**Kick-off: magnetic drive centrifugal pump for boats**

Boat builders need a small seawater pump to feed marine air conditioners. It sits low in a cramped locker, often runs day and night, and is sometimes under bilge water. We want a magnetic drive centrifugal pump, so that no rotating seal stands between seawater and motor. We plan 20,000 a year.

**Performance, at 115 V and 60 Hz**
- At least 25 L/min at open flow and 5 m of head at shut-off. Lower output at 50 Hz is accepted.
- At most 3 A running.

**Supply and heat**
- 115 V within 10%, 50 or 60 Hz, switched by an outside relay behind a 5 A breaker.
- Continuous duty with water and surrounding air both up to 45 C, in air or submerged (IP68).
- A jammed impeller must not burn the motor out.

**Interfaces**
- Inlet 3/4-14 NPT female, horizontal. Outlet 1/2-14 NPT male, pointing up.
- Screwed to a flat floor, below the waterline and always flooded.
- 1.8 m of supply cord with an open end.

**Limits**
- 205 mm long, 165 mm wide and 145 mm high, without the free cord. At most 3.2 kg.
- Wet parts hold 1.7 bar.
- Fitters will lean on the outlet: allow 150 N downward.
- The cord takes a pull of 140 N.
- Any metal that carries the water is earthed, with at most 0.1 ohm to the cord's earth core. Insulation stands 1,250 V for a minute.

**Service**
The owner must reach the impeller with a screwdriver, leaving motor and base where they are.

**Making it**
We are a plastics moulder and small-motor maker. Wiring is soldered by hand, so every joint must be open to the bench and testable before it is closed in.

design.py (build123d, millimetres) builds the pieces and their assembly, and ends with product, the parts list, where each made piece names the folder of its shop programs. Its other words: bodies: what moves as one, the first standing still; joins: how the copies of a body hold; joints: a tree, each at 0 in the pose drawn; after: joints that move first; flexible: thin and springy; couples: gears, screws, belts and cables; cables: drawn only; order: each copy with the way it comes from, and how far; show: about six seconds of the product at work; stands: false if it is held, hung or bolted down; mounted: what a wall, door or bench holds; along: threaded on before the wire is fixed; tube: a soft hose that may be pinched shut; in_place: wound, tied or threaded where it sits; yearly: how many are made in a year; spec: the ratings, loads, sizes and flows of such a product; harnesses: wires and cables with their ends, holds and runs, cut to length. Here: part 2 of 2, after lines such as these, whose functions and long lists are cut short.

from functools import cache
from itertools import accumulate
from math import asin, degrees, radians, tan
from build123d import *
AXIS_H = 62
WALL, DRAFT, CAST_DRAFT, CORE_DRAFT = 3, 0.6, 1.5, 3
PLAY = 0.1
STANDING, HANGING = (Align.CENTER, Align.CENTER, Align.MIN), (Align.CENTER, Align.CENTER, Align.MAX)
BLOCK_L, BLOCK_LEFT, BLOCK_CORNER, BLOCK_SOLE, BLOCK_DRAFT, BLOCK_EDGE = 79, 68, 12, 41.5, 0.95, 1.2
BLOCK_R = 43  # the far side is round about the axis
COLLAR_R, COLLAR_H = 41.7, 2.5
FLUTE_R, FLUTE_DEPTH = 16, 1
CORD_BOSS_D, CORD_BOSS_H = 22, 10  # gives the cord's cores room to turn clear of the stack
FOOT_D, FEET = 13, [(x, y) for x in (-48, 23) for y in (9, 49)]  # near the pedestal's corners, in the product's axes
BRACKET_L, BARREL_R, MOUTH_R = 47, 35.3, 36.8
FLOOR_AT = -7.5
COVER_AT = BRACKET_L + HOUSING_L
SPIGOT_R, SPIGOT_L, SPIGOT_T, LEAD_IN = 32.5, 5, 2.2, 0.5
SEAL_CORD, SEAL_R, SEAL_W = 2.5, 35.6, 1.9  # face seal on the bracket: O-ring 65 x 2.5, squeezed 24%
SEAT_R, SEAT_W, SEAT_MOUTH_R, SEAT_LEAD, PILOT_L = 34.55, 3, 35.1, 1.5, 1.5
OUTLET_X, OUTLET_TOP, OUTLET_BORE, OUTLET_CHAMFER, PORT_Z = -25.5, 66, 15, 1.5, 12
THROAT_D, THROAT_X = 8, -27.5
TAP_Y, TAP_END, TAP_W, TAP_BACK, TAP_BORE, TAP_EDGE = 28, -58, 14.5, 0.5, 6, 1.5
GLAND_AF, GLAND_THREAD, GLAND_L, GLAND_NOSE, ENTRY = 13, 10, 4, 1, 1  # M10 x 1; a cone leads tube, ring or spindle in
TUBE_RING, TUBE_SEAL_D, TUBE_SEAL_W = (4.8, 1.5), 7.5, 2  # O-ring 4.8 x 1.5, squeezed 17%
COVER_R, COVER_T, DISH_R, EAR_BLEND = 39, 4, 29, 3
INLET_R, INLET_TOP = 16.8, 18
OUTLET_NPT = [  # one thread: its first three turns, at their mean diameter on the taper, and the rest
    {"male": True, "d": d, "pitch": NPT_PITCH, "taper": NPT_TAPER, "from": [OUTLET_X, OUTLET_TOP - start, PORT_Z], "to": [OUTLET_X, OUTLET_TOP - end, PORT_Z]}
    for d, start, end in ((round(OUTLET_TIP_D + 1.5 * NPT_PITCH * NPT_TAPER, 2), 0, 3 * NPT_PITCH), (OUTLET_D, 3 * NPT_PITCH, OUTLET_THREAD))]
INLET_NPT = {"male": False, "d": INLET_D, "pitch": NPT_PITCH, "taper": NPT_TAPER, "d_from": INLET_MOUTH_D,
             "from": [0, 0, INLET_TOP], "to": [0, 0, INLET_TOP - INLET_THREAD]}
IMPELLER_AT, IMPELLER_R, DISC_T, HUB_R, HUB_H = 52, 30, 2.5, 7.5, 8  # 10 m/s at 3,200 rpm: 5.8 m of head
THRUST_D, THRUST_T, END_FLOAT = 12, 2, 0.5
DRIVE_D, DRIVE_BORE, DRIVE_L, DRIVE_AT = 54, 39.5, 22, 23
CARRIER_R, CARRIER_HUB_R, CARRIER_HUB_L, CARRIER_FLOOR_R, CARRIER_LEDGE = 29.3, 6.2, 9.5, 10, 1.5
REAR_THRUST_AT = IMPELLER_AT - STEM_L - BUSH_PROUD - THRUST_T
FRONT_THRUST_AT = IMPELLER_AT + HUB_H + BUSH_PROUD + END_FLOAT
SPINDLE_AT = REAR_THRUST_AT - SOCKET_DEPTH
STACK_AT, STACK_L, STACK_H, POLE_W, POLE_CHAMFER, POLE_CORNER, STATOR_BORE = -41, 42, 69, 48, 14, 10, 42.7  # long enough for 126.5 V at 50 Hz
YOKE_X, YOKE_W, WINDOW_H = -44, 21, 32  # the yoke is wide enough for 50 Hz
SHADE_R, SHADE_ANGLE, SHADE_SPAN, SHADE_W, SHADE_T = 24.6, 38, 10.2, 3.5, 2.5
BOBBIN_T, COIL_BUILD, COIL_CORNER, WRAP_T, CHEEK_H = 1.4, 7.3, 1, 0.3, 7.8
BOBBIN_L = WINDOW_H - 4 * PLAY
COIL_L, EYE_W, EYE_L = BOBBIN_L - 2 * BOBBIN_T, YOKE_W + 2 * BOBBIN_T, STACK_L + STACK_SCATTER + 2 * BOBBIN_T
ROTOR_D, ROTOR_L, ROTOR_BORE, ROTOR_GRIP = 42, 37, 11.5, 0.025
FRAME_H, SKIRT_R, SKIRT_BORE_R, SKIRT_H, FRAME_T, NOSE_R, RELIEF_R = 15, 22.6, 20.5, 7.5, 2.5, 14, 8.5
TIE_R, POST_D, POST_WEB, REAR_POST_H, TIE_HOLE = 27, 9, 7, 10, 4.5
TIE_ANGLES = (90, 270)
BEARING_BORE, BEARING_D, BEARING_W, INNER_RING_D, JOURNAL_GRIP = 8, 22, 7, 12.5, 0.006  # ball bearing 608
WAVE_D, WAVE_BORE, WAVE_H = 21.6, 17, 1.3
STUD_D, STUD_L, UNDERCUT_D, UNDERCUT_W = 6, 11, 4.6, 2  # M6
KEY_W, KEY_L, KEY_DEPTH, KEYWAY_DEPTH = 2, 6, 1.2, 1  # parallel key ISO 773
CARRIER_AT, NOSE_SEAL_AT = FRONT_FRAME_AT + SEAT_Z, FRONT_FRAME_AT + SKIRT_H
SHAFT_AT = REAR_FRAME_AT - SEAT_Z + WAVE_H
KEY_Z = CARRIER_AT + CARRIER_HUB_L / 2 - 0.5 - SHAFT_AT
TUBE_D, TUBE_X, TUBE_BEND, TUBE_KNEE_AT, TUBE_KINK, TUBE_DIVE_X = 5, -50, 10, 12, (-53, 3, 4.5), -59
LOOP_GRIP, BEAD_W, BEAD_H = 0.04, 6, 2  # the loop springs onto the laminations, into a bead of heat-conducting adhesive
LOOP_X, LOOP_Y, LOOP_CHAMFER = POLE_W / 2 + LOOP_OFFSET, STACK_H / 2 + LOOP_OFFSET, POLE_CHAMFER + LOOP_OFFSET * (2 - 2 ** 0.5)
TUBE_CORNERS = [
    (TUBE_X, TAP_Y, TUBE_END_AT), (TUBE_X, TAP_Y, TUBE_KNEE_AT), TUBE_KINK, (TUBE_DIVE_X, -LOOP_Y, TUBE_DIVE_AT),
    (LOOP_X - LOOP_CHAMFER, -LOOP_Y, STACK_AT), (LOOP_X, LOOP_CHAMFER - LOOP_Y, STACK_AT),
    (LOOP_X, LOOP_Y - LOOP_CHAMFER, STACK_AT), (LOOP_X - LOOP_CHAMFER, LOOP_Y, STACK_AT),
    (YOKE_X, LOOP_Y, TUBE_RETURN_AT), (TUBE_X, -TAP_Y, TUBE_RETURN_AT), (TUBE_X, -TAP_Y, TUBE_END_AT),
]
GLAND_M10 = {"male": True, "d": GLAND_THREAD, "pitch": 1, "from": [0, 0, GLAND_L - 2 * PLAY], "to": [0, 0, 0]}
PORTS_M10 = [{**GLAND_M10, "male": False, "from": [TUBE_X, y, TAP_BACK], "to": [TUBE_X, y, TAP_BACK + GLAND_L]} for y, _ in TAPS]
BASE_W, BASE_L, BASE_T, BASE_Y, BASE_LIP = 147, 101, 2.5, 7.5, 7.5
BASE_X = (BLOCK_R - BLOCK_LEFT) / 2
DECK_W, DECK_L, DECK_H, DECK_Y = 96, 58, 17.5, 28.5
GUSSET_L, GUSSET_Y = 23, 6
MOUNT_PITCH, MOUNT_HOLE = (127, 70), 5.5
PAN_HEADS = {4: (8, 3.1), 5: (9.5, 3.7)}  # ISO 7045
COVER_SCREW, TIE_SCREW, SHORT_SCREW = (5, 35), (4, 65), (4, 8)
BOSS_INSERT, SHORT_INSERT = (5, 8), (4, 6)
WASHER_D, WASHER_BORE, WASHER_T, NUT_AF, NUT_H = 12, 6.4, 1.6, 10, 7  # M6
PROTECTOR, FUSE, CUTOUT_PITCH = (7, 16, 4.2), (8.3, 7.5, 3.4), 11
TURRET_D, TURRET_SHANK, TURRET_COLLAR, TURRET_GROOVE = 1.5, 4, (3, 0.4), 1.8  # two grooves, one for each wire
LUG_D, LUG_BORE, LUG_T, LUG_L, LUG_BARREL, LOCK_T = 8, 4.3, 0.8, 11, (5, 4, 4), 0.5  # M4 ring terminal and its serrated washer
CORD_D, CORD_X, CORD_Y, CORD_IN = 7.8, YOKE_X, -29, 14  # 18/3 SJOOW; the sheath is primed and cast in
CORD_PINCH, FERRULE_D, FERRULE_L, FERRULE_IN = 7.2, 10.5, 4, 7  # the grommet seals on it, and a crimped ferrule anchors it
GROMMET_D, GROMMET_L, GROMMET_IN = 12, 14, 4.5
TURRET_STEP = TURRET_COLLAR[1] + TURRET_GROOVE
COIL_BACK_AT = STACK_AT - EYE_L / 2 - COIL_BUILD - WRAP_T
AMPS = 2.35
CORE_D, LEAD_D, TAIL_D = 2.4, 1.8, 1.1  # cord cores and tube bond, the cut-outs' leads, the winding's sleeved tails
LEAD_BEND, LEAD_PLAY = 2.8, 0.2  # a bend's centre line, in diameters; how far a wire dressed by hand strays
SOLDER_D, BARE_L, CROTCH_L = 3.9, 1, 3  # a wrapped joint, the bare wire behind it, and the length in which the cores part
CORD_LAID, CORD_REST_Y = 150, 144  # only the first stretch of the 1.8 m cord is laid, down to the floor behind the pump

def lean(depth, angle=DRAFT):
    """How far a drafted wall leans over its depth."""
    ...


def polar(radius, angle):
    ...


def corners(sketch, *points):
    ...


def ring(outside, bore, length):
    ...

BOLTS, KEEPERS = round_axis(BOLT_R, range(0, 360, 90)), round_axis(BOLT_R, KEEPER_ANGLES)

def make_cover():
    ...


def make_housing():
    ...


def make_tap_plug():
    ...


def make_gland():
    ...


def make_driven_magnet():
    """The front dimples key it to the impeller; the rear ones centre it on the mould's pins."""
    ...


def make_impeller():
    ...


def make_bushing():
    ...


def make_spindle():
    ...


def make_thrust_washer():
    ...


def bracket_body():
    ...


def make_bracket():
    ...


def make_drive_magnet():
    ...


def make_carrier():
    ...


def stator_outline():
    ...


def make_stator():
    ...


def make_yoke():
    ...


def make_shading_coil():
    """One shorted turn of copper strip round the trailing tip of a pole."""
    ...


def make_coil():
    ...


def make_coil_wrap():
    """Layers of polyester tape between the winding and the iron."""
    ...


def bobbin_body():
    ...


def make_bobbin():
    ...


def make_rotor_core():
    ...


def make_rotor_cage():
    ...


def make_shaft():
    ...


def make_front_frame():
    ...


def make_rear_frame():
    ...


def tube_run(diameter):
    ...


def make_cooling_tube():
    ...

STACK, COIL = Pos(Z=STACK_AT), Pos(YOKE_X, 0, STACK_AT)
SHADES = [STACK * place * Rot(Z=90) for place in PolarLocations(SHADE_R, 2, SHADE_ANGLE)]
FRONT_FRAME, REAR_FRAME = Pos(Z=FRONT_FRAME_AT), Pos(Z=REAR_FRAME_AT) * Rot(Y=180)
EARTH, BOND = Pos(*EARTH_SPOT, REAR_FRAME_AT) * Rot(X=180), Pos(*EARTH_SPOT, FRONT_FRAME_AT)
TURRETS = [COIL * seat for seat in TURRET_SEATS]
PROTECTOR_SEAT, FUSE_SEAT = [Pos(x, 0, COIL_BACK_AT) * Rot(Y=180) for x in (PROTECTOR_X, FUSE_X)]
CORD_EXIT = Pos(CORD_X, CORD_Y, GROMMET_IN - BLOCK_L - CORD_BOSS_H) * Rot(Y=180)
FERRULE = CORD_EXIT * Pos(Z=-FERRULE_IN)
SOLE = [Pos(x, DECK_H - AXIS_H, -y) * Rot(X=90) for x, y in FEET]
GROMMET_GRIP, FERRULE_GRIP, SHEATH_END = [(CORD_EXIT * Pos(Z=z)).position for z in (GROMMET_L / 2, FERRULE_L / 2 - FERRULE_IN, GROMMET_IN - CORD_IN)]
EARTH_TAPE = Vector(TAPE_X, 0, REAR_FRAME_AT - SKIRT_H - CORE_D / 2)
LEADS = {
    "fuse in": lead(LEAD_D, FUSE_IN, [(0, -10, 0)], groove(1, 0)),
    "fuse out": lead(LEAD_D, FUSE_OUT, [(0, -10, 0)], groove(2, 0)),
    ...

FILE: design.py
@cache
def block_body():
    with BuildPart() as block:
        with BuildSketch() as outline:
            Circle(BLOCK_R)
            Rectangle(BLOCK_LEFT, 2 * BLOCK_R, align=(Align.MAX, Align.CENTER))
            fillet(outline.vertices().group_by(Axis.X)[0], BLOCK_CORNER)
        extrude(amount=BLOCK_L, taper=BLOCK_DRAFT)
        mirror(about=Plane.XY, mode=Mode.REPLACE)
        fillet(block.edges().filter_by(Plane.XY), BLOCK_EDGE)
        split(bisect_by=Plane.XZ.offset(BLOCK_SOLE), keep=Keep.BOTTOM)
        # flute along the near side, and the collar round the bracket
        with Locations(Pos(FLUTE_DEPTH - FLUTE_R - BLOCK_LEFT, 0) * Rot(Y=-BLOCK_DRAFT)):
            Cylinder(FLUTE_R, 3 * BLOCK_L, rotation=(0, 0, 180), mode=Mode.SUBTRACT)
        with BuildSketch():
            Circle(COLLAR_R)
        extrude(amount=COLLAR_H)
        fillet(block.edges().sort_by(Axis.Z)[-1], BLOCK_EDGE)
        with Locations((CORD_X, CORD_Y, -BLOCK_L)):
            Cone(CORD_BOSS_D / 2 - lean(CORD_BOSS_H, CORE_DRAFT), CORD_BOSS_D / 2, CORD_BOSS_H, align=HANGING)
        fillet(block.edges(Select.LAST).filter_by(GeomType.CIRCLE), BLOCK_EDGE)
        with Locations(*SOLE):
            Cone(FOOT_D / 2 + lean(DECK_H, CAST_DRAFT), FOOT_D / 2, DECK_H, align=HANGING)
    return block.part


def tube_bead():
    """The adhesive in the wedges between cooling tube and stack, where the epoxy would trap air."""
    with BuildPart() as bead:
        for x, y, z in (TUBE_CORNERS[3], TUBE_CORNERS[8]):  # under the lower run and the upper one
            with BuildSketch(Plane.XZ):
                with BuildLine():
                    Polyline((x, z), (LOOP_X - LOOP_CHAMFER, STACK_AT), (POLE_W, STACK_AT))
                    offset(amount=BEAD_W / 2)
                make_face()
            extrude(amount=-y)
        with BuildSketch(STACK):
            offset(stator_outline(), BEAD_H)
        extrude(amount=STACK_L / 2, both=True, mode=Mode.INTERSECT)
    return bead.part


@cache
def motor_room():
    """All that the epoxy is cast round."""
    wrapped = COIL_BUILD + WRAP_T
    with BuildPart() as room:
        extrude(STACK * stator_outline(), amount=STACK_L / 2, both=True)
        add(COIL * bobbin_body())
        add([FRONT_FRAME * make_front_frame(), REAR_FRAME * make_rear_frame(), bracket_body()])
        add(tube_bead())
        add(tube_run(TUBE_D))
        add([PROTECTOR_SEAT * make_cutout(PROTECTOR), FUSE_SEAT * make_cutout(FUSE)])
        add([CORD_EXIT * make_grommet(), FERRULE * make_ferrule()])
        for place in (EARTH, BOND):
            add([place * make_earth_lug(), place * Pos(Z=LUG_T + LOCK_T) * make_screw(*SHORT_SCREW)])
            with Locations(place):
                Cylinder(LUG_D / 2, LUG_T + LOCK_T, align=STANDING)
        # rotor room and inserts stay free of epoxy; it does soak into the coil, its window, the shading rings and the screw holes
        with BuildSketch(COIL * Rot(X=90)):
            RectangleRounded(EYE_W + 2 * wrapped, EYE_L + 2 * wrapped, COIL_CORNER + wrapped)
        extrude(amount=(COIL_L + BOBBIN_T) / 2, both=True)
        with Locations(*SHADES):
            Box(SHADE_SPAN + PLAY, SHADE_W + 2, STACK_L + 4 * SHADE_T + PLAY)
        with Locations(STACK):
            Cylinder(ROTOR_D / 2, STACK_L + 2 * SKIRT_H - FRAME_T)
            Cylinder(NOSE_R - 1, STACK_L + 2 * FRAME_H)
            Cylinder(NOSE_R + WALL + LEAD_IN / 2, -STACK_AT, align=STANDING)
            with Locations(*[polar(TIE_R, angle) for angle in TIE_ANGLES]):
                Cylinder(POST_D / 2 - 1, STACK_L + 2 * REAR_POST_H)
                Cylinder(POST_D / 2 - 1, -STACK_AT, align=STANDING)
        # wires and joints are drawn with their play, and the gap under the cut-outs' leads is left free: the epoxy fills both
        with Locations(CORD_EXIT):
            Cylinder(CORD_D / 2, GROMMET_L, align=STANDING)
            Cylinder(CORD_D / 2 + LEAD_PLAY, CORD_IN - GROMMET_IN + CROTCH_L, align=HANGING)
        with Locations((YOKE_X, 0, COIL_BACK_AT)):
            Box(CUTOUT_PITCH + FUSE[0], (BOBBIN_L - BOBBIN_T) / 2, LEAD_D, align=(Align.CENTER, Align.MAX, Align.MAX))
        with Locations(*TURRETS):
            Cylinder(SOLDER_D / 2, 2 * TURRET_STEP + 2 * TURRET_COLLAR[1], align=STANDING)
        for d, _, path in LEADS.values():
            if path @ 0 == SHEATH_END:  # the three cores share the crotch's room
                path = path.trim(CORE_D / path.length, 1)
            with BuildSketch(Plane(path @ 0, z_dir=path % 0)):
                Circle(d / 2 + LEAD_PLAY)
            sweep(path=path)
        with Locations(*SOLE):
            Cylinder((SHORT_INSERT[0] + 1) / 2, SHORT_INSERT[1], align=HANGING)
    return room.part


def make_encapsulation():
    room = motor_room()
    with BuildPart() as block:
        add(block_body())
        add(room, mode=Mode.SUBTRACT)
    return block.part


def base_hollow():
    with BuildPart() as hollow:
        with BuildSketch():
            with Locations((BASE_X, DECK_Y)):
                RectangleRounded(DECK_W - 2 * BASE_T, DECK_L - 2 * BASE_T, 1)
        extrude(amount=DECK_H - BASE_T, taper=1)
    return hollow.part


def make_base():
    with BuildPart() as base:
        # a gusset on each side of the pedestal
        with BuildSketch(Plane.XY.offset(BASE_T)):
            with Locations((BASE_X, GUSSET_Y)):
                Rectangle(DECK_W + 2 * GUSSET_L, BASE_T)
        with BuildSketch(Plane.XY.offset(DECK_H)):
            with Locations((BASE_X, GUSSET_Y)):
                Rectangle(DECK_W, BASE_T - 2 * lean(DECK_H))
        loft(ruled=True)
        # plate, lip and pedestal
        with BuildSketch():
            with Locations((BASE_X, BASE_Y)):
                RectangleRounded(BASE_W, BASE_L, 1)
        extrude(amount=BASE_T, taper=1)
        with BuildSketch():
            with Locations((BASE_X + (BASE_W - BASE_T) / 2, BASE_Y)):
                RectangleRounded(BASE_T, BASE_L, 1)
        extrude(amount=BASE_LIP, taper=1)
        with BuildSketch():
            with Locations((BASE_X, DECK_Y)):
                RectangleRounded(DECK_W, DECK_L, WALL)
        extrude(amount=DECK_H, taper=1)
        add(base_hollow(), mode=Mode.SUBTRACT)
        with Locations(*FEET):
            Hole(TIE_HOLE / 2)
        with Locations((BASE_X, BASE_Y)), GridLocations(*MOUNT_PITCH, 2, 2):
            Hole(MOUNT_HOLE / 2)
    return base.part


def make_screw(d, length):
    head_d, head_h = PAN_HEADS[d]
    with BuildPart() as screw:
        with BuildSketch(Plane.XZ) as section:
            Polygon((0, -length), (d / 2, -length), (d / 2, 0), (head_d / 2, 0), (head_d / 2, head_h), (0, head_h), align=None)
            fillet(corners(section, (head_d / 2, head_h)), 0.75 * head_h)
        revolve(axis=Axis.Z)
        for plane in (Plane.XZ, Plane.YZ):  # cross recess
            with BuildSketch(plane):
                Polygon((-d / 6, head_h / 3), (d / 6, head_h / 3), (d / 2, head_h), (-d / 2, head_h), align=None)
            extrude(amount=d / 10, both=True, mode=Mode.SUBTRACT)
    return screw.part


def make_insert(d, length):
    """Drawn at its hole's size, without the knurl that stands in the plastic"""
    with BuildPart() as insert:
        Cylinder((d + 1) / 2, length, align=HANGING)
        Hole(d / 2)
    return insert.part


def make_bearing():
    rings = []
    for outside, bore, bead, mode in ((INNER_RING_D, BEARING_BORE, 0.6, Mode.ADD), (BEARING_D, INNER_RING_D + PLAY, 0.63, Mode.SUBTRACT)):
        with BuildPart() as race:
            add(ring(outside, bore, BEARING_W))
            with Locations((0, 0, BEARING_W / 2)):
                Torus(INNER_RING_D / 2, bead, mode=mode)
        rings.append(race.part)
    return rings


def make_nut():
    with BuildPart() as nut:
        with BuildSketch():
            RegularPolygon(NUT_AF / 2, 6, major_radius=False)
        extrude(amount=0.75 * NUT_H)
        Cylinder(NUT_AF / 2 - LEAD_IN, NUT_H, align=STANDING)
        Hole(STUD_D / 2)
    return nut.part


def make_key():
    with BuildPart() as key:
        with BuildSketch(Plane.YZ):
            SlotOverall(KEY_L, KEY_W, rotation=90)
        extrude(amount=KEY_W)
    return key.part


def make_o_ring(bore, cord):
    with BuildPart() as seal:
        Torus((bore + cord) / 2, cord / 2)
    return seal.part


def make_cutout(size):
    with BuildPart() as cutout:
        Box(*size, align=STANDING)
    return cutout.part


def make_turret():
    """Its shank is drawn at the hole's size, without the knurl"""
    collar_d, collar_t = TURRET_COLLAR
    with BuildPart() as turret:
        with Locations((0, 0, -TURRET_SHANK)):
            Cylinder(TURRET_D / 2, TURRET_SHANK + 2 * TURRET_STEP, align=STANDING)
        chamfer(turret.edges().sort_by(Axis.Z)[0], 3 * PLAY)
        with Locations(*[(0, 0, n * TURRET_STEP) for n in range(3)]):
            Cylinder(collar_d / 2, collar_t, align=STANDING)
    return turret.part


def make_earth_lug():
    with BuildPart() as lug:
        with BuildSketch():
            Circle(LUG_D / 2)
            Rectangle(LUG_L, LUG_BARREL[1], align=(Align.MIN, Align.CENTER))
        extrude(amount=LUG_T)
        with Locations((LUG_L, 0)):  # the barrel, crimped shut on its wire
            Box(*LUG_BARREL, align=(Align.MAX, Align.CENTER, Align.MIN))
        fillet(lug.edges().filter_by(Axis.X).group_by(Axis.Z)[-1], 2 * LUG_T)
        Hole(LUG_BORE / 2)
    return lug.part


def make_grommet():
    with BuildPart() as grommet:
        add(ring(GROMMET_D, CORD_PINCH, GROMMET_L))
        add(ring(GROMMET_D + WALL, CORD_PINCH, GROMMET_IN / 2))
    return grommet.part


def make_ferrule():
    return ring(FERRULE_D, CORD_PINCH, FERRULE_L)


PUMP = Pos(Z=AXIS_H) * Rot(X=90)


def at(station, x=0, y=0):
    return PUMP * Pos(x, y, station)


def spot(x, y, station):
    return Vector(x, -station, AXIS_H + y)


if __name__ == "__main__":
    washer, short_screw = make_thrust_washer(), make_screw(*SHORT_SCREW)
    inner_ring, outer_ring = make_bearing()
    bearings = [at(CARRIER_AT - BEARING_W), at(SHAFT_AT)]
    seals = [BRACKET_L - SEAL_W / 2, COVER_AT - SEAT_LEAD - SEAT_W + SEAL_CORD / 2]
    ports = [at(BRACKET_L + TAP_BACK, TUBE_X, y) for y in (TAP_Y, -TAP_Y)]
    assembly = Compound(children=[
        PUMP * make_encapsulation(),  # Encapsulation-1
        Location() * make_base(),  # Base-1
        *[PUMP * place * make_insert(*SHORT_INSERT) for place in SOLE],  # Base insert
        *[PUMP * place * Pos(Z=BASE_T) * short_screw for place in SOLE],  # Base screw
        PUMP * STACK * make_stator(),  # Stator-1
        PUMP * COIL * make_yoke(),  # Stator yoke-1
        PUMP * COIL * make_bobbin(),  # Bobbin-1
        PUMP * COIL * make_coil(),  # Coil-1
        PUMP * COIL * make_coil_wrap(),  # Coil wrap-1
        *[PUMP * place * make_shading_coil() for place in SHADES],  # Shading coil
        PUMP * PROTECTOR_SEAT * make_cutout(PROTECTOR),  # Thermal protector-1
        PUMP * FUSE_SEAT * make_cutout(FUSE),  # Thermal fuse-1
        PUMP * FRONT_FRAME * make_front_frame(),  # Front frame-1
        PUMP * REAR_FRAME * make_rear_frame(),  # Rear frame-1
        *[at(FLOOR_AT + WALL) * Pos(polar(TIE_R, angle)) * make_screw(*TIE_SCREW) for angle in TIE_ANGLES],  # Tie screw
        *[PUMP * place * make_turret() for place in TURRETS],  # Solder turret
        *[PUMP * place * make_earth_lug() for place in (EARTH, BOND)],  # Earth lug
        *[PUMP * place * Pos(Z=LUG_T) * ring(LUG_D, LUG_BORE, LOCK_T) for place in (EARTH, BOND)],  # Earth washer
        *[PUMP * place * Pos(Z=LUG_T + LOCK_T) * short_screw for place in (EARTH, BOND)],  # Earth screw
        PUMP * CORD_EXIT * make_grommet(),  # Cord grommet-1
        PUMP * FERRULE * make_ferrule(),  # Cord ferrule-1
        at(SHAFT_AT) * make_shaft(),  # Shaft-1
        PUMP * STACK * make_rotor_core(),  # Rotor core-1
        PUMP * STACK * make_rotor_cage(),  # Rotor cage-1
        *[place * inner_ring for place in bearings],  # Bearing inner ring
        *[place * outer_ring for place in bearings],  # Bearing outer ring
        at(SHAFT_AT - WAVE_H) * ring(WAVE_D, WAVE_BORE, WAVE_H),  # Wave washer-1
        PUMP * make_cooling_tube(),  # Cooling tube-1
        at(NOSE_SEAL_AT + SEAL_W / 2) * make_o_ring(2 * NOSE_R, SEAL_CORD),  # Nose O-ring-1
        PUMP * make_bracket(),  # Bracket-1
        *[at(BRACKET_L) * place * make_insert(*BOSS_INSERT) for place in BOLTS],  # Bracket insert
        *[at(BRACKET_L) * place * make_insert(*SHORT_INSERT) for place in KEEPERS],  # Short bracket insert
        at(SHAFT_AT + KEY_Z, BEARING_BORE / 2 - KEY_DEPTH) * make_key(),  # Key-1
        at(CARRIER_AT) * make_carrier(),  # Magnet carrier-1
        at(DRIVE_AT) * make_drive_magnet(),  # Drive magnet-1
        at(CARRIER_AT + CARRIER_HUB_L) * ring(WASHER_D, WASHER_BORE, WASHER_T),  # Shaft washer-1
        at(CARRIER_AT + CARRIER_HUB_L + WASHER_T) * make_nut(),  # Shaft nut-1
        at(BRACKET_L) * make_housing(),  # Housing-1
        *[at(BRACKET_L + WALL) * place * short_screw for place in KEEPERS],  # Housing screw
        *[at(station) * make_o_ring(2 * SPIGOT_R, SEAL_CORD) for station in seals],  # O-ring
        *[at(BRACKET_L + PORT_Z, TAP_END, y) * Rot(Y=90) * make_tap_plug() for y in (TAP_Y, -TAP_Y)],  # Tap plug
        *[place * make_gland() for place in ports],  # Tube gland
        *[place * Pos(Z=GLAND_L + GLAND_NOSE + TUBE_SEAL_W / 2) * make_o_ring(*TUBE_RING) for place in ports],  # Tube O-ring
        at(SPINDLE_AT) * make_spindle(),  # Spindle-1
        *[at(station) * washer for station in (REAR_THRUST_AT, FRONT_THRUST_AT)],  # Thrust washer
        at(IMPELLER_AT) * make_impeller(),  # Impeller-1
        at(IMPELLER_AT) * make_driven_magnet(),  # Driven magnet-1
        at(REAR_THRUST_AT + THRUST_T) * make_bushing(),  # Bushing-1
        at(COVER_AT) * make_cover(),  # Cover-1
        *[at(COVER_AT + COVER_T) * place * make_screw(*COVER_SCREW) for place in BOLTS],  # Cover screw
    ])


def copies(name, count):
    return [f"{name}-{n + 1}" for n in range(count)]


def made(folder, material, finish, **more):
    return {"folder": folder, "material": material, "finish": finish, **more}


def put(names, way, travel):
    return {"put": names, "from": way, "travel": travel}


def root(name, on, by="lead", **more):
    path = PUMP * LEADS[name][2]
    return {"on": on, "by": by, "at": path @ 0, "out": path % 0, **more}


def soldered(name, on, **more):
    path = PUMP * LEADS[name][2]
    return {"on": on, "by": "solder", "at": path @ 1, "out": -(path % 1), **more}


def dressed(name, first, last, bare=BARE_L):
    _, bends, path = LEADS[name]
    return {"via": [first, round(path.length - bare, 1), *[spot(*bend) for bend in bends], last], "dressed": True}


FRONT, REAR, LEFT, RIGHT, UP, DOWN = [0, -1, 0], [0, 1, 0], [-1, 0, 0], [1, 0, 0], [0, 0, 1], [0, 0, -1]
BRACKET_INSERTS = copies("Bracket insert", 4) + copies("Short bracket insert", 2)
PALE, GREY = "#b9dcaa plastic", "#4c665e plastic"
INLET, OUTLET = spot(0, 0, COVER_AT + INLET_TOP - 2), spot(OUTLET_X, OUTLET_TOP - 2, BRACKET_L + PORT_Z)

product = {
    "name": "Liquid-cooled magnetic drive centrifugal pump",
    "yearly": 20000,
    "pieces": {
        "Encapsulation": made("encapsulation", "cast epoxy", "#330807 plastic"),  # alumina-filled, 1 W/mK
        "Base": made("base", "PP-GF30", "black plastic"),
        "Stator": made("stator", "electrical steel M400-50A", "steel"),
        "Stator yoke": made("stator_yoke", "electrical steel M400-50A", "steel"),
        "Bobbin": made("bobbin", "PA6-GF30 V0", "white plastic"),
        "Coil": made("coil", "copper winding", "copper"),
        "Shading coil": made("shading_coil", "copper winding", "copper"),
        "Front frame": made("front_frame", "aluminium A380", "aluminium"),
        "Rear frame": made("rear_frame", "aluminium A380", "aluminium"),
        "Shaft": made("shaft", "stainless steel 430", "stainless steel"),  # ferritic: it carries part of the rotor's flux
        "Rotor core": made("rotor_core", "electrical steel M400-50A", "blackened steel"),
        "Rotor cage": made("rotor_cage", "aluminium A380", "aluminium"),
        "Cooling tube": made("cooling_tube", "phosphor bronze", "bronze"),
        "Bracket": made("bracket", "PBT-GF30", GREY),
        "Magnet carrier": made("magnet_carrier", "aluminium A380", "aluminium"),
        "Drive magnet": made("drive_magnet", "ceramic ferrite magnet", "dark grey"),
        "Housing": made("housing", "PP", PALE, threads=OUTLET_NPT + PORTS_M10),
        "Tap plug": made("tap_plug", "PP", PALE),
        "Tube gland": made("tube_gland", "PP", GREY, threads=[GLAND_M10]),
        "Spindle": made("spindle", "ceramic Al2O3", "white"),
        "Thrust washer": made("thrust_washer", "ceramic Al2O3", "white"),
        "Impeller": made("impeller", "PP-GF30", "black plastic"),
        "Driven magnet": made("driven_magnet", "ceramic ferrite magnet", "dark grey"),
        "Bushing": made("bushing", "graphite", "dark grey"),
        "Cover": made("cover", "PP", PALE, threads=[INLET_NPT]),
        "Base insert": {"bought": "INSERT M4x6"},
        "Bracket insert": {"bought": "INSERT M5x8"},
        "Short bracket insert": {"bought": "INSERT M4x6"},
        # base, housing and cover screws carry a nylon locking patch; the epoxy locks the tie and earth screws
        "Base screw": {"bought": "ISO7045 M4x8", "material": "stainless steel 316", "finish": "stainless steel"},
        "Housing screw": {"bought": "ISO7045 M4x8", "material": "stainless steel 316", "finish": "stainless steel"},
        "Cover screw": {"bought": "ISO7045 M5x35", "material": "stainless steel 316", "finish": "stainless steel"},
        "Tie screw": {"bought": "pan head motor through-bolt M4 x 65", "material": "bolt steel 23MnB4", "finish": "zinc steel",
                      "threads": [{"male": True, "d": TIE_SCREW[0], "pitch": 0.7, "from": [0, 0, -40], "to": [0, 0, -TIE_SCREW[1]]}]},
        "Earth screw": {"bought": "ISO7045 M4x8"},
        "Shaft washer": {"bought": "ISO7089 M6"},
        "Shaft nut": {"bought": "ISO7040 M6"},
        "Key": {"bought": "parallel key ISO 773 A 2x2x6", "material": "steel C45", "finish": "steel"},
        "Bearing inner ring": {"bought": "BEARING 608"},
        "Bearing outer ring": {"bought": "BEARING 608"},
        "Wave washer": {"bought": "wave spring washer 17 x 21.6, free height 2.6, 30 N at 1.3", "material": "spring steel", "finish": "steel"},
        "O-ring": {"bought": "ORING 65x2.5", "material": "rubber NBR"},
        "Tube O-ring": {"bought": "ORING 4.8x1.5", "material": "rubber NBR"},
        "Nose O-ring": {"bought": "ORING 28x2.5", "material": "rubber NBR"},
        "Coil wrap": {"bought": "polyester insulating tape, class F", "material": "polyester film", "finish": "yellow plastic", "flexible": True},
        "Thermal protector": {"bought": "bimetal thermal protector 130 C 250 V 5 A", "finish": "steel", "grams": 2},  # has an insulating sleeve
        "Thermal fuse": {"bought": "thermal fuse 160 C 250 V 15 A", "finish": "black plastic", "grams": 1},
        "Solder turret": {"bought": "press-in double turret solder terminal, knurled shank 1.5, 10 A", "material": "brass C360", "finish": "tin"},
        "Earth washer": {"bought": "serrated lock washer DIN 6798 A 4.3", "material": "spring steel", "finish": "zinc steel"},
        "Earth lug": {"bought": "ring terminal M4", "material": "copper", "finish": "tin"},
        "Cord grommet": {"bought": "strain relief grommet for 7.8 mm cord", "material": "rubber CR", "finish": "black rubber"},
        "Cord ferrule": {"bought": "strain relief crimp ferrule for 7.8 mm cord", "material": "brass C260", "finish": "brass"},
    },
    "bodies": {
        "frame": ["Encapsulation-1"],
        "rotor": ["Shaft-1", "Rotor core-1", "Rotor cage-1", *copies("Bearing inner ring", 2), "Key-1", "Magnet carrier-1",
                  "Drive magnet-1", "Shaft washer-1", "Shaft nut-1"],
        "impeller": ["Impeller-1", "Driven magnet-1", "Bushing-1"],
    },
    "joins": [
        ["Coil-1", "Bobbin-1", "glue"],  # wound on, then soaked with the epoxy
        ["Coil wrap-1", "Coil-1", "glue"],
        *[[name, "Bobbin-1", "press"] for name in copies("Solder turret", 4)],
        ["Thermal protector-1", "Coil wrap-1", "glue"], ["Thermal fuse-1", "Coil wrap-1", "glue"],  # taped on, then cast in
        *[[name, "Stator-1", "glue"] for name in copies("Shading coil", 2)],  # brazed shut through their slots and varnished
        ["Stator yoke-1", "Stator-1", "press"], ["Rotor cage-1", "Rotor core-1", "overmould"],
        ["Rotor core-1", "Shaft-1", "press"],  # shrunk on at 400 C, to the stop of a fixture
        # flange sealant on register, skirt and posts shuts the rotor's room; it is cured and leak-tested before the pour
        ["Front frame-1", "Stator-1", "glue"], ["Rear frame-1", "Stator-1", "glue"], ["Bracket-1", "Front frame-1", "glue"],
        ["Cooling tube-1", "Stator-1", "glue"],
        *[[name, "Shaft-1", "press"] for name in copies("Bearing inner ring", 2)],
        *[["Encapsulation-1", name, "overmould"]
          for name in ("Stator-1", "Coil wrap-1", "Front frame-1", "Rear frame-1", "Bracket-1", "Cooling tube-1", "Cord grommet-1", "Cord ferrule-1",
                       *copies("Base insert", 4))],
        *[[name, "Bracket-1", "press"] for name in BRACKET_INSERTS],  # melted in with a hot tip
        ["Drive magnet-1", "Magnet carrier-1", "glue"],
        *[[name, "Housing-1", "weld"] for name in copies("Tap plug", 2)],  # ultrasonic shear joints, drawn as they sit afterwards
        ["Spindle-1", "Housing-1", "press"], ["Impeller-1", "Driven magnet-1", "overmould"], ["Impeller-1", "Bushing-1", "overmould"],
    ],
    "joints": [
        {"name": "motor", "type": "hinge", "on": "frame", "moves": "rotor", "at": spot(0, 0, STACK_AT), "axis": REAR},
        {"name": "impeller", "type": "hinge", "on": "frame", "moves": "impeller", "at": spot(0, 0, IMPELLER_AT), "axis": REAR},
    ],
    # no teeth: the magnets pull each other round through the wall of the cup, and slip if the impeller jams
    "couples": [{"follows": "impeller", "drive": "motor", "ratio": 1, "between": ["Driven magnet-1", "Drive magnet-1"]}],
    # in series: live, turret T1, thermal fuse, T2, protector, T3, coil, T4, neutral; a and b are a turret's two grooves
    "harnesses": [
        # heat-sink pliers grip the fuse's leads whenever T1 or T2 is soldered; the winding's start, next to the iron, goes to neutral
        {"name": "Winding", "after": "Thermal fuse-1",
         "ends": {"fuse in": root("fuse in", "Thermal fuse-1"), "T1a": soldered("fuse in", "Solder turret-1"),
                  "fuse out": root("fuse out", "Thermal fuse-1"), "T2a": soldered("fuse out", "Solder turret-2"),
                  "protector in": root("protector in", "Thermal protector-1"), "T2b": soldered("protector in", "Solder turret-2"),
                  "protector out": root("protector out", "Thermal protector-1"), "T3b": soldered("protector out", "Solder turret-3"),
                  "finish": root("finish", "Coil-1"), "T3a": soldered("finish", "Solder turret-3"),
                  "start": root("start", "Coil-1"), "T4a": soldered("start", "Solder turret-4")},
         "runs": [dressed(name, name, turret) for name, turret in zip(LEADS, ("T1a", "T2a", "T2b", "T3b", "T3a", "T4a"))],
         "wires": [["L", "T1a.1", "fuse in.1", "AWG18 PTFE black", AMPS],
                   ["L fused", "fuse out.1", "T2a.1", "AWG18 PTFE black", AMPS],
                   ["L fused", "T2b.1", "protector in.1", "AWG20 XLPE black", AMPS],
                   ["L coil", "protector out.1", "T3b.1", "AWG20 XLPE black", AMPS],
                   ["L coil", "T3a.1", "finish.1", "0.31 mm2 enamelled red", AMPS],
                   ["N", "start.1", "T4a.1", "0.31 mm2 enamelled white", AMPS]]},
        # the tube is wet and can be touched; its ring is screwed down before the tube covers the screw
        {"name": "Tube bond", "after": "Earth screw-2",
         "ends": {"ring": root("bond", "Earth screw-2", "ring M4", drawn="Earth lug-2", row=FRONT),
                  "tube": soldered("bond", "Cooling tube-1", after="Cooling tube-1")},
         "runs": [dressed("bond", "ring", "tube")],
         "wires": [["PE", "ring.1", "tube.1", "AWG18 XLPE green"]]},

        # to an outside relay behind a 5 A breaker; the earth core is the longest, and its ring is crimped once grommet and ferrule are on
        {"name": "Cord", "after": "Earth screw-1",
         "ends": {"supply": {"by": "open", "at": [BASE_W / 2, CORD_REST_Y, CORD_D / 2], "out": LEFT},
                  "sheath": {"by": "strip", "at": spot(*SHEATH_END), "along": FRONT},
                  "T1b": soldered("live", "Solder turret-1"), "T4b": soldered("neutral", "Solder turret-4"),
                  "ring": root("upper earth", "Earth screw-1", "ring M4", drawn="Earth lug-1", row=REAR, fitted_in_place=True)},
         "holds": {"grommet": {"by": "Cord grommet-1", "at": spot(*GROMMET_GRIP), "along": FRONT},
                   "ferrule": {"by": "Cord ferrule-1", "at": spot(*FERRULE_GRIP), "along": FRONT},
                   "tape": {"by": "tape", "on": "Rear frame-1", "at": spot(*EARTH_TAPE), "along": UP}},  # glass cloth
         "runs": [["supply", CORD_LAID, "grommet", (GROMMET_GRIP - FERRULE_GRIP).length, "ferrule", (FERRULE_GRIP - SHEATH_END).length, "sheath"],
                  dressed("live", "sheath", "T1b"), dressed("neutral", "sheath", "T4b"),
                  dressed("lower earth", "sheath", "tape", bare=0), dressed("upper earth", "ring", "tape", bare=0)],
         "cables": [{"kind": "3x0.82 SJOOW cord 300 V 105 C, 1.8 m in all", "d": CORD_D, "from": "supply", "to": "sheath",
                     "cores": [["L", "1", "1", "black", AMPS], ["N", "2", "2", "white", AMPS], ["PE", "3", "3", "green"]]}],
         "wires": [["L", "sheath.1", "T1b.1", "0.82 mm2 flex black", AMPS],
                   ["N", "sheath.2", "T4b.1", "0.82 mm2 flex white", AMPS],
                   ["PE", "sheath.3", "ring.1", "0.82 mm2 flex green"]]},
    ],
    "order": [
        {"put": ["Stator-1"]},
        {"put": copies("Shading coil", 2), "in_place": "wound"},  # pushed through as staples, then bent shut
        {"group": "winding", "steps": [{"put": ["Bobbin-1"]}, put(copies("Solder turret", 4), REAR, 10),
                                       {"put": ["Coil-1"], "in_place": "wound"}, {"put": ["Coil wrap-1"], "in_place": "wound"},
                                       put(["Thermal protector-1", "Thermal fuse-1"], REAR, 10), put(["Stator yoke-1"], UP, 50)]},
        put(["@winding"], REAR, 60),
        put(["Rear frame-1"], REAR, 20),
        put(["Wave washer-1"], FRONT, 70),
        # the cage is cast through the core, not pushed on
        {"group": "rotor", "steps": [{"put": ["Rotor core-1"]}, put(["Rotor cage-1"], FRONT, 45), put(["Shaft-1"], FRONT, 60),
                                     put(["Bearing inner ring-1", "Bearing outer ring-1"], FRONT, 35),
                                     put(["Bearing inner ring-2", "Bearing outer ring-2"], REAR, 15), put(["Key-1"], RIGHT, 25)]},
        put(["@rotor"], FRONT, 70), put(["Front frame-1"], FRONT, 45),
        put(["Earth lug-2"], FRONT, 15), put(["Earth washer-2"], FRONT, 15), put(["Earth screw-2"], FRONT, 20),
        put(["Cooling tube-1"], FRONT, 60), put(["Nose O-ring-1"], FRONT, 75),
        put(["Bracket-1"], FRONT, 70), put(BRACKET_INSERTS, FRONT, 15), put(copies("Tie screw", 2), FRONT, 120),
        # ferrule and grommet come on the cord
        put(["Cord ferrule-1"], REAR, 15), put(["Cord grommet-1"], REAR, 15),
        put(["Earth lug-1"], REAR, 15), put(["Earth washer-1"], REAR, 15), put(["Earth screw-1"], REAR, 20),
        # the casting mould holds tube, grommet and inserts until the epoxy has set
        put(copies("Base insert", 4), DOWN, 10),
        {"put": ["Encapsulation-1"], "in_place": "poured"},
        {"group": "drive", "steps": [{"put": ["Magnet carrier-1"]}, put(["Drive magnet-1"], FRONT, 25)]},
        put(["@drive"], FRONT, 70), put(["Shaft washer-1"], FRONT, 60), put(["Shaft nut-1"], FRONT, 60),
        {"group": "spindle", "steps": [{"put": ["Spindle-1"]}, put(["Thrust washer-1"], REAR, 15)]},
        # the glands stay slack until the housing is home
        {"group": "housing", "steps": [{"put": ["Housing-1"]}, put(copies("Tap plug", 2), LEFT, 10), put(["@spindle"], FRONT, 60),
                                       put(copies("Tube O-ring", 2), REAR, 45), put(copies("Tube gland", 2), REAR, 45), put(["O-ring-1"], REAR, 40)]},
        put(["@housing"], FRONT, 50), put(copies("Housing screw", 2), FRONT, 40),
        # the impeller is moulded round magnet and bushing, not pushed on
        {"group": "impeller", "steps": [{"put": ["Driven magnet-1"]}, put(["Bushing-1"], REAR, 40), put(["Impeller-1"], FRONT, 45)]},
        put(["@impeller"], FRONT, 60), put(["Thrust washer-2"], FRONT, 20),
        {"group": "cover", "steps": [{"put": ["Cover-1"]}, put(["O-ring-2"], REAR, 15)]},
        put(["@cover"], FRONT, 20), put(copies("Cover screw", 4), FRONT, 55),
        put(["Base-1"], DOWN, 20), put(copies("Base screw", 4), DOWN, 30),
    ],
    "show": [{"move": {"motor": 360}, "seconds": 2}, {"move": {"motor": 2520}, "seconds": 4, "steady": True}],
    "stands": False, "mounted": ["Base-1"],  # screwed down through the base's four holes
    "spec": {
        "volts": 115, "watts": 130, "ip": 68, "grams": 2920, "size": [BASE_W, 187.5, AXIS_H + OUTLET_TOP],  # takes about 90 W at open flow
        "mates": [["Cover-1", "3/4 NPT"], ["Housing-1", "1/2 NPT"]],
        "flows": [{"of": "water", "bar": 1.7, "in": INLET, "out": OUTLET, "bore": THROAT_D}],
        "loads": [{"in": "Housing-1", "bar": 1.7}, {"joint": "motor", "newton_metres": 0.15}, {"on": "Housing-1", "newtons": 150, "way": DOWN}],
        "work": [{"drive": "motor", "by": "motor", "out": "impeller", "travel": 360, "newtons": 97, "rated": 108}],  # load and hot motor at 3,000 rpm
    },
}
